**Kick-off: hand-taught robot for our dealers**

Our dealers' customers are small shops that glue, deburr and load machines in short runs. They have no robot programmer. We need a six-axis industrial robot arm on its own low table, which a worker teaches by leading the tool by hand.

**Work**
- Payload 10 kg, with its centre up to 80 mm beyond the tool's mounting face.
- Reach 1.5 m from the waist axis to the tool flange. Repeatability ±0.05 mm.
- No axis slower than 150 degrees/s. The waist turns at least 300 degrees in all, the tool at least 300 degrees each way.
- Tools fit ISO 9409-1-40-4-M6. A path is taught with the tool that replays it.
- Hands push with up to 150 N. While teaching, the emergency stop and enabling device stay within reach, on two channels, and speed is held to 250 mm/s, to ISO 10218-1.

**Place**
- Two shifts a day in workshop dust and oil mist, IP54.
- Floor area at most 1.4 by 1.2 m. The robot's foot stands 280 to 360 mm above the floor. M16 anchors in concrete.
- Robot and table together weigh at most 450 kg.
- The cabinet we already buy has six 220 V servo stages for 5.3 kW of motors in all, and outputs for holding brakes. Its lines must unplug at the robot.

**Dealers**
- Their technicians install and service it. The three main joints must be regreased without taking off a cover.

**Business**
- 800 a year, at a works cost of €11,000 without the cabinet.
- We are machine builders with a small assembly crew. No single piece may need more than €15,000 of tooling, and nothing may depend on hand fitting.

The designer's answer:

## What 10 kg does to a stretched arm

The links are 640 mm from shoulder to elbow, then 135 up and 675 forward to the wrist. The shoulder sits 150 in front of the waist axis. Stretched, the wrist centre reaches 1,478 mm and the flange, 110 further, 1,588.

The teaching device stays on during replay, so the tool hangs on a pad 38 mm beyond the flange and 53 off its axis. With the load's centre 80 mm further out, its lever about J5 is √(228² + 53²) = 234 mm, or 23 N m. Wrist and device add about 4.

| Axis | Worst need, N m | Rated / peak, N m | Motor, total ratio | Speed, deg/s |
|---|---|---|---|---|
| J1 waist | 820, to full speed in 0.3 s | 460 / 1,225 | 1.8 kW, 99 | 190 |
| J2 shoulder | 520, holding | 676 / 1,700 | 1.8 kW, 141 | 160 |
| J3 elbow | 180, holding | 245 / 612 | 1 kW, 108 | 180 |
| J4 roll | 27, holding | 63 / 137 | 400 W, 80 | 250 |
| J5 bend | 27, holding | 28 / 57 | 200 W, 100 | 270 |
| J6 tool | 6, holding | 11 / 23 | 100 W, 50 | 336 |

The needs rest on estimated link masses. J1's leaves out the motor's own inertia. The motors add up to the cabinet's 5.3 kW. J2 is the slowest axis, and its motor turns at 160 × 141 / 6 = 3,760 rpm, under its limit of 4,000.

J2 and J3 are geared for the worker's push, which takes them to 750 and 314 N m on the stretched arm. Ratios of 121 and 81 would rate them at only 580 and 207. At 141, J2's motor could give 3 × 676 = 2,030 N m, so its servo stage is set to 2.5 times the rated current. That keeps the peak at the 1,700 for which castings and foot bolts are reckoned. J3's motor could give 3 × 276 = 828 N m, over its reducer's peak of 612, so its stage is set to 2.2 times. The other stages are held to the table's peaks in the same way.

J1 to J3 get cycloidal reducers, which stand the peaks and carry their links on built-in angular-contact pairs. J4 to J6 get strain wave units with crossed rollers, which are lighter at the far end.

## An open waist and a short wrist

| Choice | Alternative | Why it loses |
|---|---|---|
| J1 motor beside a hollow reducer | Motor on the axis | The cables would run outside the 175 mm rim, and 150 degrees each way would pull 0.46 m of slack round it |
| Upper arm on one side | Fork round shoulder and elbow | It needs a second bearing at each joint, though the reducers have bearings for the tilting load, whose moment ratings must be checked before release |
| J5 motor 180 mm back, with a belt | Motor on the J5 axis | Reducer and motor would end 161 mm from the middle; the belt's cover ends at 82 |
| Sand-cast links | Pressure die casting | Dies with cores for these housings exceed €15,000 a piece |

The waist pinion has 23 teeth and the centre gear 70, at module 2. That puts the motor 93 mm behind the axis and leaves a tube of 49 mm bore for the cables.

The side-hung upper arm pays in twist: 43 kg about 0.18 m to its side gives some 76 N m. Its casting is therefore a box from hub to hub, closed but for core windows and small holes, with walls of 6 to 7 mm and the conduit in a trough outside the box.

## Iron below, aluminium above

Base and turret never rise, so cheap grey iron suits them. The turret's pedestal has 12 mm walls, and two webs tie it to the waist ring. At J2's peak I estimate 75 MPa in both castings, to be tested. From the elbow outwards every kilogram loads J2, so those castings are aluminium.

| Pieces | Material | Process |
|---|---|---|
| Base, turret | Grey iron | Sand cast, milled |
| Upper arm | Ductile iron | Sand cast, milled |
| Elbow, forearm, wrist, hood, cast covers, grip | A356 | Sand cast, milled or ground |
| Shoulder cover | 3003 aluminium | Spun |
| Waist pinion | 16MnCr5 | Turned, hobbed, hardened, bore ground |
| J4 shaft, trunnion, flanges, cable tube | C45 | Turned |
| Stop pins | 42CrMo4 | Turned |
| Driven pulleys, J5 cap, J6 motor plate | 6061 | Turned, milled |
| J4 bearing plate | 6061 | Laser-cut, milled |
| Device bracket, button box | 6061 | Milled |
| Motor slides, cable brackets, connector plate, arm cover | Steel sheet | Laser-cut, some bent |
| Rating plate, button lid | 5052 aluminium | Laser-cut |
| Encoder board | FR4 | Etched |
| Bearing retainer; cable liner | 304 | Laser-cut; sawn |
| Coil's glide plate | Acetal | Laser-cut |
| Table | S235 plate and tube | Laser-cut, sawn, welded |

The large castings carry draft, and machining is kept to seats, faces and holes. Motors, reducers, bearings, belts, seals, connectors, force sensor and switches are bought.

## A table that holds the robot down

J2's peak of 1,700 N m, taken across the diagonal of the 344 mm bolt square, pulls one foot bolt with 1,700 / 0.486 = 3.5 kN. M16 bolts of class 8.8 take that easily, with a proof load of 91 kN. The top is 16 mm plate on three beams and weighs 151 kg. A 25 mm top would add 85 kg and break the mass limit. A round and a diamond pin put a replaced robot back in its place.

## Leading it by hand

A six-axis force sensor sits between the flange and a bracket with grip, knob and button box. The grip has a three-position enabling switch and the box an emergency stop, both with two channels. The bracket repeats the ISO hole pattern, so the same tool teaches and replays. Four M6 screws and one plug release the whole device. Unplugged, it opens both stop channels.

## Cables through six joints

In the base the trunk lies as a loose coil, 1,080 mm long, on the acetal plate. The waist winds it instead of twisting it. A carrier hanging from the turret leads it up through the tube.

A conduit of 34.5 mm outside and 26 bore then loops to the upper arm and elbow. The largest plug drawn through it is about 19 across its corners, so the harness goes in from the base with its plugs on. Only J3's two round plugs are fitted afterwards. The wrist's leads go through the hollow J4 drive. Those of J6 and the device then make a second coil beside J5, and pass the trunnion's 38 mm bore. A clock spring takes the device's lines over J6.

## Building and servicing

1. Waist reducer into the turret, then base, cable tube and J1 motor.
2. Shoulder drive and upper arm.
3. Elbow, built aside with its J3 drive, then the arm's harness and the J4 drive.
4. Forearm, wrist, J5 drive, and J6 as one cartridge, then the wrist's harness.
5. Connector plate and covers, then the guiding device.
6. Robot onto its table, last.

Grease is pumped through J1 to J3 from outside ports to outside drains. The J4 and J5 motors sit on slotted plates, which tension the belts without idlers. Gauge-pin holes or notches reset all six zeros.

## Check against the brief

| Target | Verdict |
|---|---|
| 10 kg, 80 mm out | Held on estimated masses but for J5, where 27 of 28 N m is too close to show it: it needs the larger reducer named below, and the wrist weighed; missed in the fastest waist starts, which overload the force sensor |
| 1.5 m reach | Met: 1,588 mm at the flange |
| ±0.05 mm | To be tested from one side; missed where the waist reverses, with 0.08 mm |
| 150 degrees/s | Met: 160 at the slowest axis |
| Waist 300, tool 300 each way | Met: 330, and 360 each way |
| ISO 9409-1-40-4-M6, same tool | Met at the flange; the pad repeats its holes and recess |
| Hand force of 150 N | Missed: 150 N × 0.155 m = 23 N m at the grip, over the sensor's 20 and J6's rated 11; about J5 the grip's lever is longer, and 150 N × 0.221 m = 33 N m, over its rated 28. With the tool, J5 and J6 need larger reducers, for over 27 + 33 = 60 and 6 + 23 = 29 N m, in higher ratios to keep their motors. On the stretched arm the push takes J2 to 520 + 230 = 750 and J3 to 180 + 134 = 314 N m, over their rated 676 and 245. The cabinet has no power for larger motors, so both take the rest as short overloads, within their peaks of 1,700 and 612. For how long must be checked with the heavier wrist, as must J4, at 27 + 33 = 60 of its rated 63 |
| Stop and enabling device | Met: two channels each, and the stop sits about 40 mm from the switch under the thumb |
| 250 mm/s while teaching, ISO 10218-1 | To be tested with the cabinet |
| 220 V, 5.3 kW, brakes, unplugging | Met: 5.3 kW, two connectors at the base |
| Two shifts; IP54 | Two shifts missed at the arm conduit, which bends too tightly; the rest to be tested |
| Floor area, height, anchors | Met: 1.2 by 1.0 m, 320 mm, M16 |
| 450 kg | Met at the design figure of 375; castings may bring it near 400, to be weighed |
| Greasing with covers on | Met for J1 to J3 |
| €15,000 tooling a piece | Not costed; sand patterns serve it |
| No hand fitting | To be tested in the first builds; pilots, dowels and slots place the drives without shims |
| €11,000 | Not costed; iron below the elbow, one motor size for J1 and J2, and one side cover used twice serve it |

Four weak spots remain. The waist gears await an answer, and the other three need a change:

- **Force sensor.** Tool and hands both load it, and it is rated for 20 N m. A 10 kg tool takes 98 N × 0.13 m = 13 N m at rest. A waist start in 0.3 s gives the tool 19 m/s², and 10 × 19 × 0.13 = 25 N m from that alone. Heavy tools need gentler starts and a lighter hand on the grip. The sensor must give way to one rated above 13 + 25 = 38 N m, whose added length or weight J5 must bear.
- **Waist gears.** Their 0.12 mm of backlash becomes 0.12 / 70 / 32.54 × 1,588 = 0.08 mm at the flange when the waist reverses. The dealers must be asked whether precise points can always be approached from one side. If not, the gears need well under 0.07 mm of backlash.
- **Arm conduit.** At one end of J3's travel it bends to an estimated radius of 51 mm, where 122 is usual. Its life needs a test. More length alone would only fold it tighter there, so two shifts a day call for a moved elbow fitting and a loop to suit, worked out to keep 122 over J3's whole travel.
- **Finger room.** With J5 at 115 degrees the grip comes within about 5 mm of the forearm, so teaching stops at 105. Only the control holds it there, so J5 needs fixed stops at that angle, which shorten its travel in replay too. Its larger reducer thickens the fork, so the angle must first be checked again for fingers.

None of these changes, nor the larger reducers of J5 and J6, is in the model that follows. All hold up its release: the worker's hands depend on sensor, drives and J5 stops, and a moved conduit fitting alters the elbow's casting.

design.py (build123d, millimetres) builds the pieces and their assembly, and ends with product, the parts list, where each made piece names the folder of its shop programs. Its other words: bodies: what moves as one, the first standing still; joins: how the copies of a body hold; joints: a tree, each at 0 in the pose drawn; couples: gears, screws, belts and cables; order: each copy with the way it comes from, and how far; show: about six seconds of the product at work; stands: false if it is held, hung or bolted down; mounted: what a wall, door or bench holds; yearly: how many are made in a year; spec: the ratings, loads, sizes and flows of such a product; drives: what moves each axis; tools: tool points with their payload; unit: two parts of one bought reducer or screw; harnesses: wires and cables with their ends, holds and runs, cut to length. Part 1 of 5:

FILE: design.py
"""Six-axis industrial arm, 10 kg payload, 1.5 m reach, on its table, with a hand-guiding device."""
import math
from collections import namedtuple
from functools import cache

from build123d import *


# Axes. In each link's frame x points along the reach, y to the robot's left, z up.
SHOULDER_Z, SHOULDER_X, ARM_L, ELBOW_Z, FORE_L, FLANGE_X = 400, 150, 640, 135, 675, 110
POSE = {"J1": 58, "J2": 2, "J3": 35, "J4": 0, "J5": -86, "J6": 20}
RANGE = {"J1": (-165, 165), "J2": (-70, 95), "J3": (-85, 75), "J4": (-180, 180), "J5": (-115, 115), "J6": (-360, 360)}
DRAFT = 1.5
LEAD_IN = 0.5
EDGE_BREAK = 0.4  # of cut edges that a hand meets
SPOT_DEPTH = 1.5  # of a screw's seat under the cast skin
COVER_LUG = 8  # under the screws of the hood and the elbow cover
PLAY = 0.04  # off the diameter of a pilot or journal
TIGHT = 0.02  # off a bearing's seat or a keyway; half of it onto a bearing's journal
CORD, GLAND_W, GLAND_H = 2, 3, 1.5  # O-rings, and their grooves in a face: 25% squeeze
RAMP_L, RAMP_ANGLE = 1.5, 20  # lead-in of a radial seal, ISO 3601-2
RAMP_RISE = RAMP_L * math.tan(math.radians(RAMP_ANGLE))

# Table
TABLE_W, TABLE_L, TABLE_T, TABLE_H = 1000, 1200, 16, 320
LEG, LEG_WALL, LEG_R, LEG_X, LEG_Y = 120, 5, 10, 530, 380
BEAM, PAD, PAD_T = 80, 140, 8

# Base
FOOT, FOOT_T, FOOT_R, FOOT_BOLTS = 390, 22, 14, 344
DRUM_R, DRUM_H, DRUM_WALL = 163, 165, 7
DECK_Z, DECK_T, J1_Z = 80, 16, 96
BOX_X, BOX_Y, BOX_H, BOX_WALL = -296, 116, 150, 6  # connector box
FRONT_X, FRONT_Y, FRONT_H = 167, 70, 156
PANEL_W, PANEL_H, PANEL_T, PANEL_Z = 216, 134, 4, 75
J1_STOP_R = 133
J1_ZERO_R, J1_ZERO_ANGLE = 161, 110
DRAIN_R, DRAIN_ANGLE, DRAIN_Z = 46, -120, 87.5  # gallery for the J1 grease
FLOOR_D, FLOOR_T, FLOOR_Z = 343, 3, 7

# Turret
TURRET_R, TURRET_Z, RIM_Z = 175, 168, 188
TUB_Y, TUB_Z, TUB_FLOOR, TUB_TOP, TUB_WALL = 90, 180, 202, 285, 7
PEDESTAL_X, PEDESTAL_INSET = 56, 3
PEDESTAL_WALL, WEB_Y = 12, (-32, 48)  # the edges of the two webs under it
HOOD_X, HOOD_EAVE, HOOD_SLOPE, HOOD_HIP, HOOD_WALL, HIP_X = 44, 424, 21, 28, 4, -50
HOOD_RISE = math.tan(math.radians(HOOD_SLOPE))
GEAR_MODULE, PINION_TEETH, WHEEL_TEETH, GEAR_Z, GEAR_W = 2, 23, 70, 168, 18
BACKLASH = 0.06  # off each gear's teeth
J1_MOTOR_X, J1_MOTOR_Z = -GEAR_MODULE * (PINION_TEETH + WHEEL_TEETH) / 2, 222
BARREL_R, BARREL_Y, SPIGOT_D, SPIGOT_Y = 102, -60, 196, 104
J2_Y, J2_MOTOR_Y = -86, 30
CUP_Y, CUP_T, CUP_EDGE = 214, 2, 22
OUTLET_X, OUTLET_Y, OUTLET_Z = -10, -108, 244
J2_STOP_X, J2_STOP_Y, J2_STOP_Z = 125, -93, 272
LIFT_X, LIFT_Y, LIFT_Z = -76, 125, 200
PORT_R, PORT_ANGLE, PORT_Z, PORT_SLOPE = 135, -56, 203, 23  # the J1 grease inlet on the rim
SEAL_BOSS_D, SEAL_BOSS_Z = 88, 211

# Upper arm
ARM_HALF, ARM_LOW_R, ARM_TOP_R, ARM_WALL = 69, 104, 82, 6
ARM_OUT_Y, ARM_IN_Y, ARM_FLAT = -216, -144, (95, 455)
ARM_COVER_T, CONDUIT_D, CONDUIT_Y, CLAMP_Z = 2, 34.5, -193, (140, 305)
TROUGH_HALF, BAY_HALF, TROUGH_TOP, WINDOW_Z = 22, 36, 390, (220, 350)
LUG_R, LUG_Z = 142, (9, 2)  # of the J2 stop, front and rear

# Elbow
J3_R, J3_FACE_Y, J3_Y, J3_MOTOR_Y = 80, -68, -90, 22
J4_R, J4_FACE_X, J4_X = 80, 157, 161
HOUSE_X, HOUSE_Y, HOUSE_Z, HOUSE_WALL = (-60, 90), (-72, 103), (84, 204), 7
WING_X, WING_Y, WING_Z = (-54, 60), -175, (133, 194)
INLET_X, INLET_Y, INLET_Z = 14, -146, 130
REAR_COVER_L, COVER_WALL = 92, 4
J4_MOTOR_Y, J4_PLATE_T, J4_SLIDE_T = 60, 10, 5
J3_STOPS, J3_STOP_Y = ((78, 81), (-91, 66)), -80

# Forearm and wrist
RING_D, NECK_X, NECK_T, NECK_END = 149, 173, 20, 380
FORK_X, FORK_H, FORK_Y, FORK_WALL, CHEEK_Y, CHEEK_FLOOR, SLOT_L = 338, 48, 58, 7, 41, 50, 92
SIDE_COVER_H = 24
J5_Y, J5_BELT_C, J5_MOTOR_Y, J5_PLATE_T = 33, 180, 43, 6
WRIST_R, WRIST_Y, WRIST_X, WRIST_WALL = 47, 39, (-66, 60), 6
J6_X, J6_MOTOR_X = 90, 57
TOOL_SPIGOT, TOOL_RECESS, TOOL_PCD = 50, 25, 40  # ISO 9409-1-40-4-M6
BELT_PITCH, BELT_W, PULLEY_TEETH, PULLEY_W = 5, 9, 28, 11  # HTD 5M
GROOVE_R, GROOVE_H, GROOVE_FLARE, GROOVE_TIP = 1.6, 2.2, 6, 0.5  # ISO 13050 H5M
PITCH_R = PULLEY_TEETH * BELT_PITCH / (2 * math.pi)
PULLEY_D = round(2 * PITCH_R - 1.14, 2)
STOP_D, STOP_SOCKET, STOP_BOSS, BUFFER_D, BUFFER_L = 20, 32, 48, 32, 26
ZERO_D = 5  # of the gauge pin that sets an axis to its zero
CLIP_W, CLIP_T = 9, 1.2  # P-clips
LOCK_WASHER_T = 0.5  # DIN 6798 A4.3

# Guiding device
SENSOR_D, SENSOR_H = 60, 24
BRACKET_W, BRACKET_T, BRACKET_X, GRIP_W = 48, 14, (-42, 96), 34
TOOL_PAD_W, TOOL_PAD_X, TOOL_PAD_Y = 54, 8, -52
GRIP_X, GRIP_SCREWS_X = 56, (70, 86)
KEYBOX_X, KEYBOX_W, KEYBOX_Z, NOSE_W, NOSE_L = (13, 136), 46, (76, 112), 16, 32

# Bought drives
Motor = namedtuple("Motor", "frame corner pilot pilot_h pcd screw shaft shaft_l key tip flange stator brake encoder")
MOTOR_1800 = Motor(130, 165, 110, 5, 145, 8, 22, 45, 6, 6, 12, 105, 38, 27)
MOTOR_1000 = Motor(80, 106, 70, 3, 90, 6, 19, 35, 6, 5, 10, 112, 38, 28)
MOTOR_400 = Motor(60, 80, 50, 3, 70, 4, 14, 30, 5, 0, 8, 78, 32, 25)
MOTOR_200 = MOTOR_400._replace(stator=52, brake=30, encoder=22)
MOTOR_100 = Motor(40, 54, 30, 2.5, 46, 3, 8, 16, 3, 3, 5, 46, 22, 22)
# Cycloidal reducers, measured from the output face: the flange runs from z0 to z1.
Cycloid = namedtuple("Cycloid", "od pilot z0 z1 length pcd count screw out_d out_pcd out_count out_screw bore")
RV_J1 = Cycloid(222, 190, 26, 50, 68, 208, 8, 8, 160, 132, 9, 10, 57)
RV_J2 = Cycloid(189, 158, 28, 52, 74, 174, 16, 8, 134, 108, 12, 10, 24)
RV_J3 = Cycloid(133, 113, 24, 44, 62, 123, 16, 5, 94, 74, 8, 8, 20)
# Strain wave units, measured the same way.
Wave = namedtuple("Wave", "od pilot z0 z1 length pcd count screw out_d out_pcd out_count out_screw bore")
WAVE_J4 = Wave(115, 90, 12, 21, 48.5, 102, 12, 4, 76, 57, 12, 4, 35.2)
WAVE_J5 = Wave(84, 68, 17, 22, 24, 76, 12, 3, 56, 32, 8, 4, 0)
WAVE_J6 = Wave(79, 62, 15, 22, 25, 71, 8, 3, 52, 17, 6, 4, 7)
# Ball bearings: 6813 over the J1 centre gear, 6806 on the J4 shaft, 6803 on the J5 input, 6812 on the trunnion.
Bearing = namedtuple("Bearing", "bore od width")
GEAR_BEARING, J4_BEARING, INPUT_BEARING, J5_BEARING = Bearing(65, 85, 10), Bearing(30, 42, 7), Bearing(17, 26, 5), Bearing(60, 78, 10)

# ISO 4762: pitch, clearance hole, head diameter, key size
METRIC = {3: (0.5, 3.4, 5.5, 2.5), 4: (0.7, 4.5, 7, 3), 5: (0.8, 5.5, 8.5, 4), 6: (1, 6.6, 10, 5), 8: (1.25, 9, 13, 6), 10: (1.5, 11, 16, 8), 12: (1.75, 13.5, 18, 10)}
TAP_DRILL = {3: 2.5, 4: 3.3, 5: 4.2, 6: 5, 8: 6.8, 10: 8.5, 12: 10.2}
FITTING_THREAD, FITTING_PITCH = 36, 2
X, Y, Z = Vector(1, 0, 0), Vector(0, 1, 0), Vector(0, 0, 1)


# ---------------------------------------------------------------- features

# Holes: mouths, the way out of them, diameter, depth; a tapped one has its core drilled to "core" deep.
Holes = namedtuple("Holes", "points out d depth core", defaults=[0])
# Seat: bores in line, as (diameter, depth from the mouth), each with a lead-in.
Seat = namedtuple("Seat", "at out steps")
# Gland: a groove in a face, for an O-ring of bore d.
Gland = namedtuple("Gland", "at out d")


def face(origin, out):
    """The plane at origin that looks along out."""
    return Plane(origin, x_dir=X if abs(out.X) < 0.01 else Y if abs(out.Y) < 0.01 else Z, z_dir=out)


def ring(centre, out, pcd, count, start=None):
    """A bolt circle, by default half a step off the plane's x."""
    start = 180 / count if start is None else start
    return [face(centre, out).from_local_coords(Vector(pcd / 2, 0, 0).rotate(Axis.Z, start + k * 360 / count)) for k in range(count)]


def tapped(points, out, m, depth, through=False):
    return Holes([Vector(p) for p in points], out, m, depth, depth if through else depth + 3 * METRIC[m][0])


def drilled(points, out, d, depth):
    return Holes([Vector(p) for p in points], out, d, depth)


def clear(points, out, m, depth):
    return drilled(points, out, METRIC[m][1], depth)


def lifted(holes, by):
    return [p + holes.out * by for p in holes.points]


def spot_faces(holes, d, grip=0):
    """Seats, cut through the cast skin, for screws whose heads bear grip above the mouths of the holes."""
    return drilled(lifted(holes, grip + SPOT_DEPTH), holes.out, d, SPOT_DEPTH)


def stepped(z, *steps, inside=False):
    """A turned outline (radius, height) from z upward through steps (diameter, to height), its sharp edges chamfered. A bore of 0 is a solid web."""
    way, points = -1 if inside else 1, []
    for k, (d, top) in enumerate(steps):
        r = d / 2
        free_below, free_above = (d and (not 0 <= j < len(steps) or way * (d - steps[j][0]) > 3 * LEAD_IN) for j in (k - 1, k + 1))
        points += [(r - way * LEAD_IN, z), (r, z + LEAD_IN)] if free_below else [(r, z)]
        points += [(r, top - LEAD_IN), (r - way * LEAD_IN, top)] if free_above else [(r, top)]
        z = top
    return list(dict.fromkeys(points))


def turned(outside, inside=(), at=Plane.XY, mode=Mode.ADD, blends=()):
    """Revolves the section between two outlines (radius, height); blends: (corner of the outside, radius)."""
    inside = inside or [(0, outside[0][1]), (0, outside[-1][1])]
    with BuildSketch(Plane(at.origin, at.x_dir, -at.y_dir)) as section:
        Polygon(*outside, *inside[::-1], align=None)
        for k, radius in blends:
            fillet(section.vertices().sort_by_distance((*outside[k], 0))[0], radius)
    return revolve(section.sketch.faces(), Axis(at.origin, at.z_dir), mode=mode)


def boss(origin, out, d, length, mode=Mode.ADD, edge=0):
    """A cast round, d across at its root, with draft and a rounded edge."""
    return turned([(d / 2, 0), (d / 2 - length * math.tan(math.radians(DRAFT)), length)], at=face(origin, out), mode=mode, blends=[(1, edge)] if edge else ())


def blend(casting, radius):
    """Fillets the line along which the last feature meets the casting."""
    fillet(casting.edges(Select.NEW), radius)


def outline(*corners):
    """A polygon; a corner's third number is its radius."""
    with BuildSketch() as sketch:
        Polygon(*[c[:2] for c in corners], align=None)
        for c in corners:
            if len(c) > 2 and c[2]:
                fillet(sketch.vertices().sort_by_distance((*c[:2], 0))[0], c[2])
    return sketch.sketch


def panel(u0, u1, v0, v1, r=0):
    return outline((u0, v0, r), (u1, v0, r), (u1, v1, r), (u0, v1, r))


def prism(sketch, along, start, end, draft=0, edge=0, mode=Mode.ADD):
    """Extrudes a sketch of (x, y) along Z, of (x, z) along Y or of (y, z) along X, and rounds its far edge."""
    plane = Plane.XY.offset(start) if along == Z else Plane.XZ.offset(-start) if along == Y else Plane.YZ.offset(start)
    way = along * math.copysign(1, end - start)
    with BuildPart(mode=Mode.PRIVATE) as body:
        for section in (sketch if plane.z_dir.dot(way) > 0 else sketch.mirror(Plane.XZ)).faces():
            extrude(section if section.normal_at().Z > 0 else -section, abs(end - start), dir=Z, taper=draft)
        if edge:
            fillet(body.edges().group_by(Axis.Z)[-1], edge)
    return add(Plane(plane.origin, plane.x_dir, way) * body.part, mode=mode)


def parted(sketch, along, low, high, edge=0, mode=Mode.ADD, draft=DRAFT):
    """A cast prism, drafted both ways from the parting at 0."""
    with BuildPart(mode=Mode.PRIVATE) as body:
        for end in (low, high):
            prism(sketch, along, 0, end, draft, edge)
    return add(body.part, mode=mode)


def block(x0, x1, y0, y1, z0, z1, mode=Mode.ADD):
    with Locations(((x0 + x1) / 2, (y0 + y1) / 2, (z0 + z1) / 2)):
        return Box(abs(x1 - x0), abs(y1 - y0), abs(z1 - z0), mode=mode)


def rod(points, out, d, depth, mode=Mode.SUBTRACT):
    """Cylinders that go depth in from their mouths."""
    with Locations(*[face(p, out) for p in points]):
        return Cylinder(d / 2, depth, align=(Align.CENTER, Align.CENTER, Align.MAX), mode=mode)


def drill(*patterns):
    cutters = []
    for holes in patterns:
        core = [(TAP_DRILL[holes.d] / 2, holes.depth), (TAP_DRILL[holes.d] / 2, holes.core)] if holes.core > holes.depth else []
        with BuildPart(mode=Mode.PRIVATE) as hole:
            turned([(holes.d / 2, 0), (holes.d / 2, holes.depth), *core])
        cutters += [face(p, -holes.out).location * hole.part for p in holes.points]
    add(cutters, mode=Mode.SUBTRACT)


def spot_face(spots, above=8):
    """The cutter also skims what stands in its way above the skin."""
    rod(lifted(spots, above), spots.out, spots.d, spots.depth + above)


def bore(*seats):
    with BuildPart(mode=Mode.PRIVATE) as bores:
        for seat in seats:
            wall = stepped(0, *seat.steps, inside=True)
            turned([*wall[:-2], (wall[-2][0], wall[-1][1])], at=face(seat.at, -seat.out))
    add(bores.part, mode=Mode.SUBTRACT)


def glands(*grooves):
    for g in grooves:
        turned(*[[((g.d + CORD + side * GLAND_W) / 2, z) for z in (0, GLAND_H)] for side in (1, -1)], at=face(g.at, -g.out), mode=Mode.SUBTRACT)


def sleeve(outer, inner, z0, z1, mode=Mode.ADD):
    return turned([(outer / 2, z0), (outer / 2, z1)], [(inner / 2, z0), (inner / 2, z1)], mode=mode)


def fold(u, v, t):
    """The section of a square bend of inside radius t about (u, v), from -u round to +v."""
    with BuildSketch() as section:
        with Locations((u, v)):
            Circle(2 * t)
            Circle(t, mode=Mode.SUBTRACT)
        add(panel(u - 3 * t, u, v, v + 3 * t), mode=Mode.INTERSECT)
    return section.sketch


def hexagon(flats, z0, z1, mode=Mode.ADD):
    with BuildSketch() as section:
        RegularPolygon(flats / 2, 6, major_radius=False)
    return prism(section.sketch, Z, z0, z1, mode=mode)


def gear_outline(teeth):
    """Involute teeth of 20 degrees, one of them on +x."""
    pitch = GEAR_MODULE * teeth / 2
    base, root, tip = pitch * math.cos(math.radians(20)), pitch - 1.25 * GEAR_MODULE, pitch + GEAR_MODULE

    def flank(r, k, side):
        rolled = [math.tan(a) - a for a in (math.radians(20), math.acos(min(base / r, 1)))]
        angle = 2 * math.pi * k / teeth + side * ((math.pi * GEAR_MODULE / 2 - BACKLASH) / (2 * pitch) + rolled[0] - rolled[1])
        return (r * math.cos(angle), r * math.sin(angle), 0)

    start, edges = max(base, root), []
    for k in range(teeth):
        for side in (-1, 1):
            edges.append(Edge.make_three_point_arc(*(flank(r, k, side) for r in (start, (start + tip) / 2, tip))))
            if root < base:
                edges.append(Edge.make_line(flank(root, k, side), flank(base, k, side)))
        edges.append(Edge.make_three_point_arc(*(flank(tip, k, side) for side in (-1, 0, 1))))
        edges.append(Edge.make_three_point_arc(flank(root, k, 1), flank(root, k + 0.5, 0), flank(root, k + 1, -1)))
    return Face(Wire(edges))


def keyway_top(motor):
    """DIN 6885: from the axis to the floor of the hub's keyway."""
    return motor.shaft / 2 + {3: 1.4, 5: 2.3, 6: 2.8}[motor.key]


def keyway(motor, z0, z1):
    block(0, keyway_top(motor), -motor.key / 2, motor.key / 2, z0, z1, Mode.SUBTRACT)


# ---------------------------------------------------------------- base

FOOT_POINTS = [(x * FOOT_BOLTS / 2, y * FOOT_BOLTS / 2) for x in (-1, 1) for y in (-1, 1)]
DOWEL_POINTS = [(FOOT_BOLTS / 2, -130), (-FOOT_BOLTS / 2 + 42, FOOT_BOLTS / 2)]
FOOT_HOLES = drilled([(x, y, FOOT_T) for x, y in FOOT_POINTS], Z, 18, FOOT_T)
FOOT_SPOTS = drilled(FOOT_HOLES.points, Z, 34, 2)
FOOT_DOWELS = drilled([(x, y, 0) for x, y in DOWEL_POINTS], -Z, 12, 15)
TUBE_D, TUBE_BORE = 55, 49
BASE_SEAT = Seat((0, 0, J1_Z + 4), Z, [(RV_J1.out_d, 4), (TUBE_D, J1_Z + 4 - DECK_Z)])
CARRIER_GLAND = Gland((0, 0, J1_Z), Z, 110)
TUBE_SEAL_SEAT = drilled([(0, 0, DECK_Z)], -Z, TUBE_D + 3.2, RAMP_L + 2.5)  # for an O-ring
J1_OUT_HOLES = clear(ring((0, 0, DECK_Z), -Z, RV_J1.out_pcd, RV_J1.out_count), -Z, RV_J1.out_screw, J1_Z - DECK_Z)
TUBE_TAPS = tapped(ring((0, 0, DECK_Z), -Z, 68, 4), -Z, 4, 10)
PANEL_TAPS = tapped([(BOX_X, y, PANEL_Z + z) for y in (-98, 0, 98) for z in (-60, 60)], -X, 4, 8)
RATING_Z = 142
RATING_AT, RATING_OUT = Vector(FRONT_X - RATING_Z * math.tan(math.radians(1)), 0, RATING_Z), X.rotate(Axis.Y, -1)
RATING_TAPS = tapped([RATING_AT + Y * y for y in (-58, 58)], RATING_OUT, 3, 6)
BASE_CLAMPING = clear(ring((0, 0, DECK_Z + DECK_T), Z, 230, 6), Z, 6, DECK_T)  # for the fixture
BASE_EARTH_TAP = tapped([(-DRUM_R - 3, 0, 110)], -X, 4, 9)
BASE_TIE = Vector(-138, -28, 56)
BASE_TIE_TAPS = tapped([BASE_TIE + X * x for x in (-12, 12)], -Z, 5, 10)
FLOOR_SEAT = Seat((0, 0, 0), -Z, [(FLOOR_D + 1, FLOOR_Z)])
FLOOR_TAPS = tapped(ring((0, 0, FLOOR_Z), -Z, FLOOR_D - 15, 4), -Z, 5, 8)
DRAIN_OUT = X.rotate(Axis.Z, DRAIN_ANGLE)
J1_DRAIN = Holes([DRAIN_OUT * (DRUM_R - 2) + Z * DRAIN_Z], DRAIN_OUT, 10, 14, DRUM_R + 2 - DRAIN_R)
DRAIN_MOUTH = drilled([DRAIN_OUT * DRAIN_R + Z * J1_Z], Z, 6, J1_Z - DRAIN_Z)
BASE_ZERO = drilled([X.rotate(Axis.Z, J1_ZERO_ANGLE) * J1_ZERO_R + Z * DRUM_H], Z, ZERO_D, 10)


@cache
def base_outside():
    with BuildPart() as base:
        prism(panel(-FOOT / 2, FOOT / 2, -FOOT / 2, FOOT / 2, FOOT_R), Z, 0, FOOT_T, 2, edge=2)
        boss((0, 0, 0), Z, 2 * DRUM_R, DRUM_H, edge=2)
        blend(base, 4)
        prism(panel(BOX_X - 30, -60, -BOX_Y, BOX_Y, 12), Z, 0, BOX_H, 1, edge=8)  # connector box
        blend(base, 3)
        prism(panel(120, FRONT_X, -FRONT_Y - 3, FRONT_Y + 3, 8), Z, 0, FRONT_H, 1, edge=2)  # flat front
        blend(base, 3)
        boss(BASE_ZERO.points[0] - Z * (DRUM_H - 10), Z, 26, DRUM_H - 10)  # rib under the J1 zero hole
        block(BOX_X - 40, BOX_X, -200, 200, -1, 200, Mode.SUBTRACT)
    return base.part


@cache
def base_room():
    """The cable room under the deck and in the connector box."""
    with BuildPart() as room:
        prism(panel(BOX_X + 14, -70, -BOX_Y + BOX_WALL, BOX_Y - BOX_WALL, 8), Z, BOX_WALL, BOX_H - BOX_WALL, 1, edge=4)
        fillet(room.edges().group_by(Axis.Z)[0], 4)
        rod([(0, 0, DECK_Z)], -Z, 2 * DRUM_R - 4, DRUM_H)
        boss((0, 0, 0), Z, 2 * (DRUM_R - DRUM_WALL), DECK_Z, edge=5)
        prism(panel(-97, 97, PANEL_Z - 53, PANEL_Z + 53, 6), X, BOX_X + 22, BOX_X)
        with BuildSketch() as ribs:
            with Locations(*[Rot(0, 0, angle) * Pos(128, 0) for angle in (-120, -60, 0, 60, 120)]):
                SlotOverall(84, 9)
        prism(ribs.sketch, Z, DECK_Z + 1, DECK_Z - 26, DRAFT, mode=Mode.SUBTRACT)
        prism(Pos(BASE_TIE.X, BASE_TIE.Y) * panel(-22, 22, -10, 10, 6), Z, DECK_Z + 1, BASE_TIE.Z, DRAFT, mode=Mode.SUBTRACT)  # pad of the cable bracket
        rod(BASE_EARTH_TAP.points, -X, 18, 10)
    return room.part


@cache
def base_well():
    """The well in which the J1 reducer turns."""
    with BuildPart() as well:
        boss((0, 0, DRUM_H + 6), -Z, 2 * 152.5, DRUM_H + 6 - DECK_Z - DECK_T, edge=5)
        boss((0, 0, DECK_Z), Z, RV_J1.out_d + 16, J1_Z + 4 - DECK_Z, Mode.SUBTRACT)
        prism(panel(-170, -121, -16, 16, 5), Z, DECK_Z, 156, 1, mode=Mode.SUBTRACT)  # the J1 stop
        prism(Rot(0, 0, DRAIN_ANGLE) * panel(DRAIN_R, DRUM_R, -10, 10), Z, DECK_Z, DRAIN_Z + 10, DRAFT, edge=5, mode=Mode.SUBTRACT)  # rib over the grease gallery
    return well.part


def make_base():
    with BuildPart() as base:
        add(base_outside())
        add(base_room(), mode=Mode.SUBTRACT)
        add(base_well(), mode=Mode.SUBTRACT)
        bore(BASE_SEAT, FLOOR_SEAT)
        glands(CARRIER_GLAND)
        drill(FOOT_HOLES, FOOT_SPOTS, FOOT_DOWELS, J1_OUT_HOLES, TUBE_SEAL_SEAT, TUBE_TAPS, PANEL_TAPS, RATING_TAPS, BASE_TIE_TAPS, BASE_EARTH_TAP, BASE_CLAMPING, BASE_ZERO)
        turned([(TUBE_SEAL_SEAT.d / 2 + RAMP_RISE, DECK_Z), (TUBE_SEAL_SEAT.d / 2, DECK_Z + RAMP_L)], mode=Mode.SUBTRACT)
        drill(FLOOR_TAPS, J1_DRAIN, DRAIN_MOUTH)
    return base.part


# ---------------------------------------------------------------- turret

def on_j2(y):
    return (SHOULDER_X, y, SHOULDER_Z)


J1_SEAT_Z = J1_Z + RV_J1.z1
# The lip seal lies sunk behind the gear bearing's shoulder, clear of the turning inner ring; its bore is to DIN 3760
J1_SEAT = Seat((0, 0, J1_SEAT_Z), -Z, [(RV_J1.pilot, 20), (160, 42), (GEAR_BEARING.od, 53), (72, 61.5), (TUBE_D + 3, SEAL_BOSS_Z - J1_SEAT_Z + 2)])
J1_MOTOR_SEAT = Seat((J1_MOTOR_X, 0, J1_MOTOR_Z), Z, [(MOTOR_1800.pilot, 6), (100, 20), (58, 57)])
GEAR_BEARING_Z = J1_SEAT_Z + J1_SEAT.steps[2][1] - GEAR_BEARING.width - 0.2
J1_MOTOR_GLAND = Gland(J1_MOTOR_SEAT.at, Z, 118)
J2_SEAT = Seat(on_j2(BARREL_Y), -Y, [(RV_J2.od + 2, J2_Y + RV_J2.z1 - BARREL_Y), (RV_J2.pilot, 50)])
J2_MOTOR_SEAT = Seat(on_j2(J2_MOTOR_Y), Y, [(MOTOR_1800.pilot, 6), (55, 14), (44, 20)])
J1_CASE_TAPS = tapped(ring(J1_SEAT.at, -Z, RV_J1.pcd, RV_J1.count), -Z, RV_J1.screw, 19)
J1_MOTOR_TAPS = tapped(ring(J1_MOTOR_SEAT.at, Z, MOTOR_1800.pcd, 4), Z, MOTOR_1800.screw, 16)
J2_CASE_TAPS = tapped(ring(on_j2(J2_Y + RV_J2.z1), -Y, RV_J2.pcd, RV_J2.count), -Y, RV_J2.screw, 19)
J2_MOTOR_TAPS = tapped(ring(J2_MOTOR_SEAT.at, Y, MOTOR_1800.pcd, 4), Y, MOTOR_1800.screw, 16)
HOOD_TAPS = tapped([(x, y, TUB_TOP) for x in (-115, 18) for y in (-81, 81)], Z, 5, 10)
CUP_WAYS = [X.rotate(Axis.Y, 45 + 90 * k) for k in range(4)]
CUP_TAPS = [tapped([Vector(on_j2(SPIGOT_Y - 7)) + way * (SPIGOT_D / 2)], way, 5, 8, through=True) for way in CUP_WAYS]
J1_STOP_HOLE = drilled([(J1_STOP_R, 0, TURRET_Z)], -Z, STOP_D, TUB_FLOOR - TURRET_Z)
J2_STOP_HOLE = drilled([(J2_STOP_X, J2_STOP_Y, J2_STOP_Z)], -Y, STOP_D, BARREL_Y + PEDESTAL_INSET + PEDESTAL_WALL - J2_STOP_Y)
# Three eye bolts DIN 580 M12 lift the robot in a three-leg sling, with J2 at 10 and J3 at -80: two on the rear of the rim, one on top of the barrel
LIFT_TAPS = [tapped([(LIFT_X, side * LIFT_Y, LIFT_Z) for side in (-1, 1)], Z, 12, 21), tapped([Vector(on_j2(0)) + Z * (BARREL_R - 2)], Z, 12, 21)]
LIFT_SPOTS = [drilled(lifted(taps, 3), Z, 31, 3) for taps in LIFT_TAPS]
TURRET_ZERO = drilled([BASE_ZERO.points[0] + Z * (RIM_Z + 3 - DRUM_H)], Z, ZERO_D, RIM_Z + 3 - TURRET_Z)
TURRET_CLAMPING = clear([X.rotate(Axis.Z, angle) * DRUM_R + Z * (RIM_Z + 3) for angle in (-90, 45, 90)], Z, 5, 12)  # for the fixture
J2_ZERO_R = BARREL_R - 2  # notches in barrel and hub, in which the gauge pin lies
BARREL_ZERO = drilled([Vector(on_j2(BARREL_Y)) + X * J2_ZERO_R], -Y, ZERO_D, 10)
OUTLET_TAP = Holes([Vector(OUTLET_X, OUTLET_Y, OUTLET_Z)], -Y, FITTING_THREAD, 25, 25)
TURRET_TIE = Vector(-2, 56, TUB_FLOOR + 12)
TURRET_TIE_TAPS = tapped([TURRET_TIE + Y * y for y in (-12, 12)], Z, 5, 10)
# Grease is pumped right through each cycloidal reducer. J1: in over the gears, out through the base. J2 and J3: in at the arm's hub, out on the motor's side
J1_INLET = Holes([(X * PORT_R + Z * PORT_Z).rotate(Axis.Z, PORT_ANGLE)], X.rotate(Axis.Y, -PORT_SLOPE).rotate(Axis.Z, PORT_ANGLE), 6, 8, 64)
J2_DRAIN = Holes([Vector(on_j2(0)) + X * BARREL_R], X, 6, 8, 40)


def tub_plan(inset=0, x0=-200, x1=200, y0=-TUB_Y):
    with BuildSketch() as plan:
        Circle(TURRET_R - inset)
        x0, x1, y0, y1 = x0 + inset, x1 - inset, y0 + inset, TUB_Y - inset
        add(outline((x0, y0), (x1, y0), (x1, y1), (x0, y1), (x0 - 2, 0)), mode=Mode.INTERSECT)
        fillet([v for v in plan.vertices() if abs(v.Y) > 1], 18 - inset)
    return plan.sketch


def pinion_boss(mode=Mode.ADD):
    """The floor of the pinion's grease pocket, under the rim."""
    return rod([(J1_MOTOR_X, 0, RIM_Z)], Z, 74, 29, mode)


@cache
def turret_outside():
    with BuildPart() as turret:
        prism(tub_plan(), Z, TUB_Z, TUB_TOP)
        prism(outline((BARREL_Y, TUB_TOP + 1), (-100, TUB_TOP + 1), (-100, TUB_TOP - 2.5), (BARREL_Y, TUB_TOP - 0.5)), X, HOOD_X + 2, 200, mode=Mode.SUBTRACT)
        prism(tub_plan(PEDESTAL_INSET, x0=PEDESTAL_X, y0=BARREL_Y), Z, TUB_TOP - 10, SHOULDER_Z - 10)  # pedestal
        blend(turret, 2.5)
        turned([(116, J1_SEAT_Z), (116, TURRET_Z), (TURRET_R + 2, TURRET_Z), (TURRET_R + 2, RIM_Z), (80, TUB_FLOOR)], blends=[(3, 5)])
        blend(turret, 6)
        turned([(BARREL_R - abs(y) * math.tan(math.radians(DRAFT)), y) for y in (BARREL_Y, 0, TUB_Y)], at=face(on_j2(0), Y))
        blend(turret, 2.5)
        rod([on_j2(SPIGOT_Y)], Y, SPIGOT_D, 20, Mode.ADD)
        turned([(40, 0), (27, -OUTLET_Y - TUB_Y + 2)], at=face((OUTLET_X, 2 - TUB_Y, OUTLET_Z), -Y))
        blend(turret, 2.5)
        boss((J2_STOP_X, -50, J2_STOP_Z), -Y, STOP_BOSS + 2, -J2_STOP_Y - 50)
        with BuildPart():  # boss of the J1 grease inlet
            boss((J1_INLET.points[0].X - 3, 4 - TUB_Y, PORT_Z - 3), -Y, 28, 48)
            rod(lifted(J1_INLET, 40), J1_INLET.out, 90, 40)
        for p in LIFT_TAPS[0].points:
            prism(panel(p.X - 19, p.X + 19, TUB_Z, LIFT_Z + 2.5, 3), Y, math.copysign(TUB_Y - 4, p.Y), p.Y + math.copysign(18, p.Y), DRAFT, edge=1.5)
        pinion_boss()
    return turret.part


@cache
def turret_room():
    """The tub, the pedestal and the J2 motor's barrel."""
    with BuildPart() as room:
        prism(tub_plan(PEDESTAL_INSET + PEDESTAL_WALL, x0=PEDESTAL_X, y0=BARREL_Y), Z, TUB_FLOOR + 20, SHOULDER_Z - 20)
        rod([on_j2(TUB_Y)], Y, 2 * BARREL_R - 2, 2 * TUB_Y)
        prism(tub_plan(TUB_WALL), Z, TUB_TOP - 9, TUB_FLOOR, edge=4)
        prism(tub_plan(TUB_WALL, x1=HOOD_X), Z, TUB_TOP - 20, TUB_TOP)
        boss(on_j2(SPIGOT_Y), -Y, SPIGOT_D - 12, SPIGOT_Y - J2_MOTOR_Y, edge=3)
        prism(panel(90, 140, 34, 76, 8), Z, TUB_TOP - 20, SHOULDER_Z - 50)  # way of the J2 leads
        prism(panel(-180, -30, -68, 68, 8), Z, TUB_FLOOR - 1, J1_MOTOR_Z, mode=Mode.SUBTRACT)  # motor pad
        prism(panel(TURRET_TIE.X - 10, TURRET_TIE.X + 12, 36, TUB_Y, 4), Z, TUB_FLOOR - 1, TURRET_TIE.Z, mode=Mode.SUBTRACT)  # pad of the tie post
        for span in ((-TUB_Y, WEB_Y[0]), (WEB_Y[1], TUB_Y)):  # webs that tie the pedestal's rear wall to the J1 ring
            prism(panel(PEDESTAL_X, PEDESTAL_X + PEDESTAL_WALL, *span, 4), Z, TUB_FLOOR - 1, TUB_TOP, mode=Mode.SUBTRACT)
        rod(HOOD_TAPS.points, Z, 18, 24)
        rod(J2_STOP_HOLE.points, -Y, STOP_BOSS, J2_STOP_HOLE.depth)
        rod([(0, 0, SEAL_BOSS_Z)], Z, SEAL_BOSS_D, 12)
    return room.part


@cache
def turret_hollows():
    """The relief under the rim and the J2 grease room."""
    with BuildPart() as hollows:
        turned([(168, TURRET_Z), (168, 179), (116, 186)], [(116, TURRET_Z)], blends=[(1, 4), (2, 4)])
        prism(panel(100, J1_STOP_R + 27, -27, 27, 16), Z, TURRET_Z, 190, mode=Mode.SUBTRACT)
        rod(LIFT_TAPS[0].points, Z, 28, LIFT_Z - TURRET_Z)
        rod(TURRET_ZERO.points, Z, 18, TURRET_ZERO.depth)
        pinion_boss(Mode.SUBTRACT)
        boss(on_j2(-12), Y, 130, 24, edge=5)
    return hollows.part


def make_turret():
    with BuildPart() as turret:
        add(turret_outside())
        add(turret_room(), mode=Mode.SUBTRACT)
        add(turret_hollows(), mode=Mode.SUBTRACT)
        bore(J1_SEAT, J1_MOTOR_SEAT, J2_SEAT, J2_MOTOR_SEAT)
        glands(J1_MOTOR_GLAND)
        drill(J1_CASE_TAPS, J1_MOTOR_TAPS, J2_CASE_TAPS, J2_MOTOR_TAPS, HOOD_TAPS, J1_STOP_HOLE, J2_STOP_HOLE, OUTLET_TAP, TURRET_TIE_TAPS, *CUP_TAPS, J1_INLET, J2_DRAIN)
        drill(*LIFT_SPOTS, *LIFT_TAPS, TURRET_CLAMPING, TURRET_ZERO, BARREL_ZERO)
    return turret.part


def hood_body(wall=0):
    """The hood's skin, or with a wall its room: a hipped roof that rises toward the shoulder."""
    with BuildPart() as hood:
        prism(tub_plan(wall, x1=HOOD_X), Z, TUB_TOP, 490, 1.2)
        ridge, half = HOOD_EAVE + HOOD_HIP - 200 * HOOD_RISE - 1.1 * wall, TUB_Y - HOOD_HIP - 3 - 0.4 * wall
        with BuildSketch(Plane.YZ.offset(-200)):
            add(outline((-half - 60, 0), (half + 60, 0), (half + 60, ridge - 60), (half, ridge, 14 - wall), (-half, ridge, 14 - wall), (-half - 60, ridge - 60)))
        extrude(amount=300, dir=(1, 0, HOOD_RISE), mode=Mode.INTERSECT)
        blend(hood, 9 - wall)
        with BuildSketch() as scallops:
            with Locations(*[(p.X, p.Y + math.copysign(10, p.Y)) for p in HOOD_TAPS.points]):
                SlotCenterToCenter(20, 20.5 + 2 * wall, rotation=90)
        prism(scallops.sketch, Z, 490, TUB_TOP + COVER_LUG + SPOT_DEPTH - 3 * wall, 1.2, mode=Mode.SUBTRACT)
    return hood.part


HOOD_HOLES = clear(HOOD_TAPS.points, -Z, 5, COVER_LUG)
HOOD_SPOTS = spot_faces(HOOD_TAPS, 12.5, COVER_LUG)
HIP_TAP = tapped([(HIP_X, HOOD_HIP / 2 + 3 - TUB_Y, HOOD_EAVE + HOOD_HIP / 2 + HIP_X * HOOD_RISE)], Vector(-HOOD_RISE, -1, 1).normalized(), 5, HOOD_WALL + 1, through=True)  # for the user's hose clip


def make_hood():
    with BuildPart() as hood:
        add(hood_body())
        add(hood_body(HOOD_WALL), mode=Mode.SUBTRACT)
        spot_face(HOOD_SPOTS)
        drill(HOOD_HOLES, HIP_TAP)
    return hood.part


CUP_L, CUP_R = CUP_Y - TUB_Y - 0.5, SPIGOT_D / 2 + 0.35
CUP_HOLES = [clear([Z * (CUP_Y - SPIGOT_Y + 7 - CUP_T) + way * (CUP_R + CUP_T)], way, 5, CUP_T + 1) for way in (X.rotate(Axis.Z, 45 + 90 * k) for k in range(4))]


def make_shoulder_cover():
    with BuildPart() as cup:
        turned([(CUP_R + CUP_T, -CUP_T), (CUP_R + CUP_T, CUP_L - CUP_T)], blends=[(0, CUP_EDGE)])
        turned([(CUP_R, 0), (CUP_R, CUP_L)], blends=[(0, CUP_EDGE - CUP_T)], mode=Mode.SUBTRACT)
        drill(*CUP_HOLES)
    return cup.part


# ---------------------------------------------------------------- upper arm

ARM_LOW_FLOOR, ARM_TOP_FLOOR = J2_Y - 16, J3_Y - 12
ARM_LOW_SEAT = Seat((0, BARREL_Y - 3, 0), Y, [(RV_J2.od + 1, 6), (RV_J2.pilot + 4, 19), (RV_J2.out_d, BARREL_Y - 3 - J2_Y)])
ARM_TOP_SEAT = Seat((0, J3_FACE_Y - 3, ARM_L), Y, [(RV_J3.od + 2, 4), (RV_J3.pilot + 4, 15), (RV_J3.out_d, J3_FACE_Y - 3 - J3_Y)])
ARM_GLANDS = [Gland((0, J2_Y, 0), Y, 55), Gland((0, J3_Y, ARM_L), Y, 55)]
J2_OUT_HOLES = clear(ring((0, ARM_LOW_FLOOR, 0), -Y, RV_J2.out_pcd, RV_J2.out_count), -Y, RV_J2.out_screw, 16)
J3_OUT_HOLES = clear(ring((0, ARM_TOP_FLOOR, ARM_L), -Y, RV_J3.out_pcd, RV_J3.out_count), -Y, RV_J3.out_screw, 12)
HUB_INLETS = [Holes([Vector(0, floor, z)], -Y, 6, 8, seat + 3 - floor) for floor, seat, z in ((ARM_LOW_FLOOR, J2_Y, 0), (ARM_TOP_FLOOR, J3_Y, ARM_L))]
ARM_COVER_TAPS = tapped([(x, ARM_OUT_Y, z) for x in (-50, 50) for z in (122, 410)], -Y, 5, 10)
CLAMP_Y = CONDUIT_Y + 21
CLAMP_TAPS = tapped([(x, CLAMP_Y, z) for z in CLAMP_Z for x in (-28, 28)], -Y, 5, ARM_WALL, through=True)
ARM_CLAMPING = clear([(0, ARM_IN_Y + 1, z + along) for z in WINDOW_Z for along in (-20, 20)], Y, 6, 10)  # for the fixture
FLANK_TAPS = tapped([(ARM_HALF, CLAMP_Y, z) for z in (326, 376)], X, 6, ARM_WALL, through=True)  # for the user's hose clips
J3_ZERO_R = J3_R - 2
ARM_ZEROS = [drilled([Vector(seat.at) + X * r], Y, ZERO_D, 10) for seat, r in ((ARM_LOW_SEAT, J2_ZERO_R), (ARM_TOP_SEAT, -J3_ZERO_R))]


def arm_plan(inset=0):
    with BuildSketch() as plan:
        add(panel(inset - ARM_HALF, ARM_HALF - inset, 0, ARM_L))
        with Locations(Rot(0, 0, 90)):
            Circle(ARM_LOW_R - inset)
        with Locations(Pos(0, ARM_L) * Rot(0, 0, -90)):
            Circle(ARM_TOP_R - inset)
        fillet(plan.vertices(), 60 + inset)
    return plan.sketch


@cache
def arm_outside():
    low, high = ARM_FLAT
    side = outline((-110, -115), (-97, -115), (-97, 95, 40), (ARM_IN_Y, 150, 40), (ARM_IN_Y, 460, 80), (-90, 560, 60), (-90, 740), (-108, 740),
                   (-130, 610, 150), (ARM_OUT_Y - 4, high, 30), (ARM_OUT_Y - 4, low, 30))
    with BuildPart() as arm:
        prism(arm_plan(), Y, -60, -240)
        parted(side, X, -ARM_LOW_R - 5, ARM_LOW_R + 5, mode=Mode.INTERSECT)
        flanks = [e for f in arm.faces() if abs(f.normal_at().Y) < 1e-6 for e in f.edges()]
        fillet([e for e in arm.edges() if flanks.count(e) == 1], 5)
        boss((0, -102, 0), Y, 2 * ARM_LOW_R - 6, ARM_LOW_SEAT.at[1] + 102)
        boss((0, -96, ARM_L), Y, 2 * ARM_TOP_R - 6, ARM_TOP_SEAT.at[1] + 96)
        for side, z in zip((1, -1), LUG_Z):  # lugs of the J2 stop
            loft([Plane.YZ.offset(side * 76) * panel(-122, -99.5, z - 1.5, z + 50, 4), Plane.YZ.offset(side * LUG_R) * panel(-119, -101, z, z + 14, 4)])
        block(-120, 120, ARM_OUT_Y, -250, 0, ARM_L, Mode.SUBTRACT)
    return arm.part


def arm_shoulders(inset=0):
    """The box's two raised sides, between which the conduit lies in a trough that widens at its clamps and where it sways."""
    (low, high), bay, narrow, edge = CLAMP_Z, BAY_HALF + inset, TROUGH_HALF + inset, ARM_HALF - inset
    ends = [(edge, TROUGH_TOP + 4, 3), (edge, low - 4, 3)] if inset else [(edge, TROUGH_TOP + 64), (edge, low - 48)]
    flare = 4 if inset else 22
    with BuildSketch() as plan:
        add(outline((bay, low - flare, 6), (bay, low + 12, 8), (narrow, low + 30, 8), (narrow, high - 30, 8), (bay, high - 12, 8), (bay, TROUGH_TOP + flare, 6), *ends))
        mirror(about=Plane.YZ)
    return plan.sketch


@cache
def arm_room():
    """The hubs' pockets and the conduit's trough, open to the outer side."""
    floor = outline((-250, -115), (ARM_LOW_FLOOR, -115), (ARM_LOW_FLOOR, 70, 4), (CLAMP_Y, 92, 20), (CLAMP_Y, 470, 80), (-128, 578, 14), (ARM_TOP_FLOOR, 587, 4), (ARM_TOP_FLOOR, 740), (-250, 740))
    with BuildPart() as room:
        prism(arm_plan(ARM_WALL + 1), Y, -60, -250)
        prism(floor, X, -120, 120, mode=Mode.INTERSECT)
        prism(arm_shoulders(), Y, ARM_IN_Y, ARM_OUT_Y - 2, mode=Mode.SUBTRACT)
    return room.part


@cache
def arm_cell():
    """The closed box from hub to hub that takes the torsion, and the windows that carry its core."""
    web, floor, half = ARM_IN_Y - ARM_WALL - 1, CLAMP_Y + ARM_WALL, ARM_HALF - ARM_WALL
    with BuildPart() as cell:
        prism(outline((-106, 78, 4), (-106, 94, 10), (web, 147, 45), (web, 462, 85), (-100, 557, 20), (-100, 581, 4), (-123, 573, 8), (floor, 469, 74), (floor, 97, 14)), X, -half, half)
        prism(arm_shoulders(ARM_WALL), Y, web - 5, ARM_OUT_Y + ARM_WALL)
        with BuildSketch() as windows:
            with Locations(*[(0, z) for z in WINDOW_Z]):
                SlotOverall(64, 24, rotation=90)
            with Locations((0, CLAMP_Z[0] - 22), (0, TROUGH_TOP + 24)):
                Circle(11)
        prism(windows.sketch, Y, floor + 1, CLAMP_Y - 1)
    return cell.part


def make_upper_arm():
    with BuildPart() as arm:
        add(arm_outside())
        add(arm_room(), mode=Mode.SUBTRACT)
        add(arm_cell(), mode=Mode.SUBTRACT)
        bore(ARM_LOW_SEAT, ARM_TOP_SEAT)
        glands(*ARM_GLANDS)
        drill(J2_OUT_HOLES, J3_OUT_HOLES, ARM_COVER_TAPS, CLAMP_TAPS, ARM_CLAMPING, FLANK_TAPS, *ARM_ZEROS, *HUB_INLETS)
    return arm.part


def arm_cover_outline():
    low, high, half = ARM_FLAT[0] + 2, ARM_FLAT[1] - 2, ARM_HALF - 1
    right = [(14, low + 24, 12), (28, low, 4), (half, low, 5), (half, high, 5), (42, high, 4), (12, high - 32, 16)]
    with BuildSketch() as flat:
        add(outline(*right, *[(-x, z, r) for x, z, r in right[::-1]]))
        with Locations(*[(p.X, p.Z) for p in ARM_COVER_TAPS.points]):
            Circle(METRIC[5][1] / 2, mode=Mode.SUBTRACT)
    return flat.sketch


def make_arm_cover():
    with BuildPart() as cover:
        extrude(arm_cover_outline(), ARM_COVER_T)
    return cover.part


# ---------------------------------------------------------------- elbow

def on_j4(x):
    return (x, 0, ELBOW_Z)


J3_SEAT = Seat((0, J3_FACE_Y, 0), -Y, [(RV_J3.od + 2, J3_Y + RV_J3.z1 - J3_FACE_Y), (RV_J3.pilot, 45)])
J3_MOTOR_SEAT = Seat((0, J3_MOTOR_Y, 0), Y, [(MOTOR_1000.pilot, 4), (47, 11), (38, 16)])
J4_SEAT = Seat(on_j4(J4_FACE_X), X, [(WAVE_J4.od + 3, J4_FACE_X - J4_X + WAVE_J4.z1), (WAVE_J4.pilot, 38)])
J3_CASE_TAPS = tapped(ring((0, J3_Y + RV_J3.z1, 0), -Y, RV_J3.pcd, RV_J3.count), -Y, RV_J3.screw, 17)
J3_MOTOR_TAPS = tapped(ring(J3_MOTOR_SEAT.at, Y, MOTOR_1000.pcd, 4), Y, MOTOR_1000.screw, 12)
J4_CASE_TAPS = tapped(ring(on_j4(J4_X - WAVE_J4.z1), X, WAVE_J4.pcd, WAVE_J4.count), X, WAVE_J4.screw, 9)

REAR_TAPS = tapped([(HOUSE_X[0], y, z) for y in (HOUSE_Y[0] + 12, HOUSE_Y[1] - 12) for z in (HOUSE_Z[0] + 9, HOUSE_Z[1] - 9)], -X, 5, 10)
REAR_LANDS = (HOUSE_Z[0] + 12, HOUSE_Z[1] - 12)
J4_PLATE_TAPS = tapped([(HOUSE_X[0], y, z) for y in (-20, 16) for z in REAR_LANDS], -X, 5, 12)
J4_PLATE_DOWELS = drilled([(HOUSE_X[0], -2, z) for z in REAR_LANDS], -X, 5, 10)
J4_SLIDE_TAPS = tapped([(HOUSE_X[0], y, z) for y in (40, 64) for z in REAR_LANDS], -X, 5, 12)
PLUG_BRACKET_TAPS = tapped([(HOUSE_X[0], -42, z) for z in REAR_LANDS], -X, 5, 12)
INLET_TAP = Holes([Vector(INLET_X, INLET_Y, INLET_Z)], -Z, FITTING_THREAD, 15, 15)
INLET_SPOT = drilled(lifted(INLET_TAP, 5), -Z, 58, 5)
J3_STOP_HOLES = drilled([(x, J3_STOP_Y, z) for x, z in J3_STOPS], -Y, STOP_D, STOP_SOCKET + 2)
ELBOW_ZERO = drilled([(-J3_ZERO_R, J3_FACE_Y, 0)], -Y, ZERO_D, 10)
J4_ZERO = Y.rotate(Axis.X, 35) * 68  # the gauge pin goes through the forearm's flange and the ring
FRONT_ZERO = drilled([J4_ZERO + J4_SEAT.at], X, ZERO_D, 8)
BREATHER_TAP = tapped([(100, 0, ELBOW_Z + J4_R)], Z, 6, HOUSE_WALL + 1, through=True)
VALVE_TAP = tapped([(8, -54, HOUSE_Z[1] - 3)], Z, 6, HOUSE_WALL, through=True)  # for the user's valves, closed by a screw
VALVE_SPOT = spot_faces(VALVE_TAP, 12.5)
GROMMET_HOLE = drilled([(40, HOUSE_Y[1], 178)], Y, 20, HOUSE_WALL + 1)
ELBOW_TIE = Vector(-25, HOUSE_Y[1], 106)
ELBOW_TIE_TAPS = tapped([ELBOW_TIE + X * x for x in (-12, 12)], Y, 5, HOUSE_WALL + 2, through=True)
J3_DRAIN = Holes([Vector(0, -10, -J3_R - 0.3)], -Z, 6, 8, 34)


@cache
def elbow_outside():
    with BuildPart() as elbow:
        boss((0, 0, 0), -Y, 2 * J3_R + 1, -J3_FACE_Y)
        boss((0, 0, 0), Y, 2 * J3_R + 1, J3_MOTOR_Y)
        with BuildSketch() as ear:
            SlotCenterPoint(Vector(J3_STOPS[1]) * 0.6, J3_STOPS[1], STOP_BOSS - 6)
        parted(ear.sketch, Y, J3_FACE_Y + 5, 6, edge=3)
        blend(elbow, 4)
        parted(panel(HOUSE_X[0] - 40, HOUSE_X[1], *HOUSE_Z, 22), Y, *HOUSE_Y, edge=10)
        prism(panel(*WING_X, *WING_Z, 16), Y, HOUSE_Y[0] + 12, WING_Y, DRAFT, edge=9)
        blend(elbow, 4)
        prism(panel(INLET_X - 28, INLET_X + 28, INLET_Z - 4.5, WING_Z[0] + 10, 4), Y, HOUSE_Y[0] + 5, INLET_Y - 22, DRAFT)  # pad of the conduit fitting
        turned([(56, 0), (J4_R, 42), (J4_R, J4_FACE_X)], at=face(on_j4(0), X), blends=[(1, 30), (2, 3)])
        parted(outline((-48, 0), (58, -36), (140, 78), (140, 110), (-48, 110)), Y, -46, J3_MOTOR_Y - 3)  # web between the barrels
        for x, z in J3_STOPS:
            boss((x, 0, z), -Y, STOP_BOSS - 8, -J3_STOP_Y)
        prism(outline((-120, HOUSE_Z[0] - 4), (0, HOUSE_Z[0] - 1), (120, HOUSE_Z[0] - 4), (120, 220), (-120, 220)), X, HOUSE_X[0] - 55, HOUSE_X[0], mode=Mode.SUBTRACT)  # room of the rear cover
    return elbow.part


@cache
def elbow_room():
    """One room through box, wing and barrel."""
    w = HOUSE_WALL
    with BuildPart() as room:
        parted(panel(HOUSE_X[0] + 18, HOUSE_X[1] - w, HOUSE_Z[0] + w, HOUSE_Z[1] - w, 15), Y, HOUSE_Y[0] + w, HOUSE_Y[1] - w, edge=4)
        prism(panel(WING_X[0] + w, WING_X[1] - w, INLET_Z + 12, WING_Z[1] - w + 1, 9), Y, HOUSE_Y[0] + 14, WING_Y + w, DRAFT, edge=4)
        turned([(48, 0), (J4_R - w, 44), (J4_R - w, 123), (40, 123), (40, J4_FACE_X)], at=face(on_j4(0), X), blends=[(1, 24), (2, 6)])
        prism(panel(HOUSE_Y[0] + 12, HOUSE_Y[1] - 9, HOUSE_Z[0] + 18, HOUSE_Z[1] - 18, 6), X, HOUSE_X[0] + 30, HOUSE_X[0])
        rod([(0, J3_MOTOR_Y, 0)], Y, 2 * J3_R, 100)
        rod(J3_STOP_HOLES.points, -Y, STOP_BOSS - 12, STOP_SOCKET + 12)
        rod(lifted(VALVE_TAP, 3), Z, VALVE_SPOT.d, VALVE_TAP.depth + 3)  # keeps the wall under the spot face
    return room.part


@cache
def elbow_grease_room():
    with BuildPart() as room:
        turned([(52, 0), (52, 22), (34, 32)], at=face((0, -24, 0), Y), blends=[(1, 5), (2, 5)])
    return room.part


def make_elbow_housing():
    with BuildPart() as elbow:
        add(elbow_outside())
        add(elbow_room(), mode=Mode.SUBTRACT)
        add(elbow_grease_room(), mode=Mode.SUBTRACT)
        bore(J3_SEAT, J3_MOTOR_SEAT, J4_SEAT)
        spot_face(VALVE_SPOT)
        drill(J3_CASE_TAPS, J3_MOTOR_TAPS, J4_CASE_TAPS, REAR_TAPS, J4_PLATE_TAPS, INLET_SPOT, INLET_TAP, J3_STOP_HOLES, GROMMET_HOLE, ELBOW_TIE_TAPS, J3_DRAIN)
        drill(J4_PLATE_DOWELS, J4_SLIDE_TAPS, PLUG_BRACKET_TAPS, ELBOW_ZERO, FRONT_ZERO, BREATHER_TAP, VALVE_TAP)
    return elbow.part


def elbow_cover_body(wall=0):
    x, end = HOUSE_X[0], HOUSE_X[0] - REAR_COVER_L
    with BuildPart() as cover:
        prism(panel(HOUSE_Y[0] + wall, HOUSE_Y[1] - wall, HOUSE_Z[0] + 1 + wall, HOUSE_Z[1] - 1 - wall, 11 - wall), X, x, end - 5, DRAFT)
        prism(outline((x + 5, 60), (end + wall, 60), (end + wall, ELBOW_Z + 6 - wall / 4, 60 - wall), (end + 44 + 1.15 * wall, 220), (x + 5, 220)), Y, -90, 120, mode=Mode.INTERSECT)
        blend(cover, 7 - wall)
        with BuildSketch() as scallops:
            with Locations(*[(p.Y + math.copysign(15, p.Y), p.Z + math.copysign(15, p.Z - ELBOW_Z)) for p in REAR_TAPS.points]):
                RectangleRounded(45 + 2 * wall, 45 + 2 * wall, 7.5 + wall)
        prism(scallops.sketch, X, end - 1, x - COVER_LUG - SPOT_DEPTH + 3 * wall, DRAFT, mode=Mode.SUBTRACT)
    return cover.part


REAR_HOLES = clear(REAR_TAPS.points, X, 5, COVER_LUG)
REAR_SPOTS = spot_faces(REAR_TAPS, 10, COVER_LUG)


def make_elbow_cover():
    with BuildPart() as cover:
        add(elbow_cover_body())
        add(elbow_cover_body(COVER_WALL), mode=Mode.SUBTRACT)
        spot_face(REAR_SPOTS)
        drill(REAR_HOLES)
    return cover.part


# ---------------------------------------------------------------- forearm

J5_MOTOR_X = FORE_L - J5_BELT_C
NECK_PILOT, NECK_PCD, NECK_ANGLES = 84, 134, (53, 64)  # every screw's axis passes over or under the fork
NECK_SEAT = Seat((NECK_X, 0, 0), -X, [(NECK_PILOT, 14)])
NECK_HOLES = clear([Y.rotate(Axis.X, turn + side * angle) * (NECK_PCD / 2) + NECK_SEAT.at for turn in (0, 180) for side in (1, -1) for angle in NECK_ANGLES], -X, 6, NECK_T - 1)
LEDGE_W, LEDGE_R = 8, 5.3  # the screws' seats, milled from the side
NECK_ZERO = drilled([J4_ZERO + NECK_SEAT.at], -X, ZERO_D, NECK_T)
RIB_TAPS = [tapped([X * 220 + way * 68.5], way, 6, FORK_WALL + 2, through=True) for way in (-Y.rotate(Axis.X, angle) for angle in (-9, 9))]  # for the user's hose clip
J5_ZERO_X = -54
CHEEK_ZERO = drilled([(FORE_L + J5_ZERO_X, -CHEEK_FLOOR, 0)], -Y, ZERO_D, CHEEK_FLOOR - CHEEK_Y)
J5_SEAT = Seat((FORE_L, FORK_Y, 0), Y, [(WAVE_J5.od + 1, FORK_Y - CHEEK_FLOOR), (WAVE_J5.pilot, FORK_Y - CHEEK_Y + 1)])
TRUNNION_SEAT = Seat((FORE_L, -FORK_Y, 0), -Y, [(WAVE_J5.od + 1, FORK_Y - CHEEK_FLOOR), (J5_BEARING.od, FORK_Y - CHEEK_Y + 1)])
J5_CASE_TAPS = tapped(ring((FORE_L, CHEEK_FLOOR, 0), Y, WAVE_J5.pcd, WAVE_J5.count), Y, WAVE_J5.screw, 10, through=True)
CHEEK_CLIP_TAP, CHEEK_PILLAR_H = tapped([(579, -CHEEK_FLOOR, 16)], -Y, 4, 8), 15
COVER_POINTS = [(x, z) for x in (392, 556, 624) for z in (-41, 41)]
SIDE_TAPS = [tapped([(x, side * FORK_Y, z) for x, z in COVER_POINTS], Y * side, 4, 10) for side in (1, -1)]
J5_PLATE_TAPS = tapped([(J5_MOTOR_X + x, J5_MOTOR_Y, z) for x in (-40, 40) for z in (-27, 27)], Y, 4, 9, through=True)
FORE_TIE_TAPS = tapped([(374, -CHEEK_FLOOR, z) for z in (-12, 12)], -Y, 5, 9, through=True)


def fork_side(inset=0):
    h = FORK_H - inset
    with BuildSketch() as side:
        add(outline((FORK_X + inset, inset / 2 - 20, 14), (FORK_X + 38 + inset / 2, -h, 24), (FORE_L, -h), (FORE_L, h), (FORK_X + 38 + inset / 2, h, 24), (FORK_X + inset, 20 - inset / 2, 14)))
        with Locations(Pos(FORE_L, 0) * Rot(0, 0, 180)):
            Circle(h)
    return side.sketch


def neck_body(wall=0):
    """A cone with four flutes, in which the flange screws stand."""
    root = NECK_X + NECK_T - wall
    with BuildPart() as neck:
        turned([(72 - wall, root), (44 - 1.2 * wall, NECK_END - wall)], at=Plane.YZ)
        with BuildSketch() as ribs:
            half = 24 - wall
            add(outline((half + 2, 0), (half - 2, 80), (2 - half, 80), (-half - 2, 0), (2 - half, -80), (half - 2, -80)))
            Rectangle(160, 2 * half - 2)
            Circle(54 - wall)
            fillet([v for v in ribs.vertices() if Vector(v).length < 60], 6)
        prism(ribs.sketch, X, NECK_X, FORK_X + 60, mode=Mode.INTERSECT)
    return neck.part


@cache
def forearm_outside():
    with BuildPart() as fore:
        prism(fork_side(), Y, -FORK_Y, FORK_Y)
        add(neck_body())
        blend(fore, 6)
        turned([(RING_D / 2, NECK_X), (RING_D / 2, NECK_X + NECK_T)], at=Plane.YZ, blends=[(1, 2)])
        with BuildPart(mode=Mode.SUBTRACT):  # the fork's slot widens from the parting
            for side in (1, -1):
                prism(panel(FORE_L - SLOT_L - 1, FORE_L + 80, -CHEEK_Y - 1, CHEEK_Y + 1, 12), Z, side * (FORK_H + 2), 0, 1.15)
    return fore.part
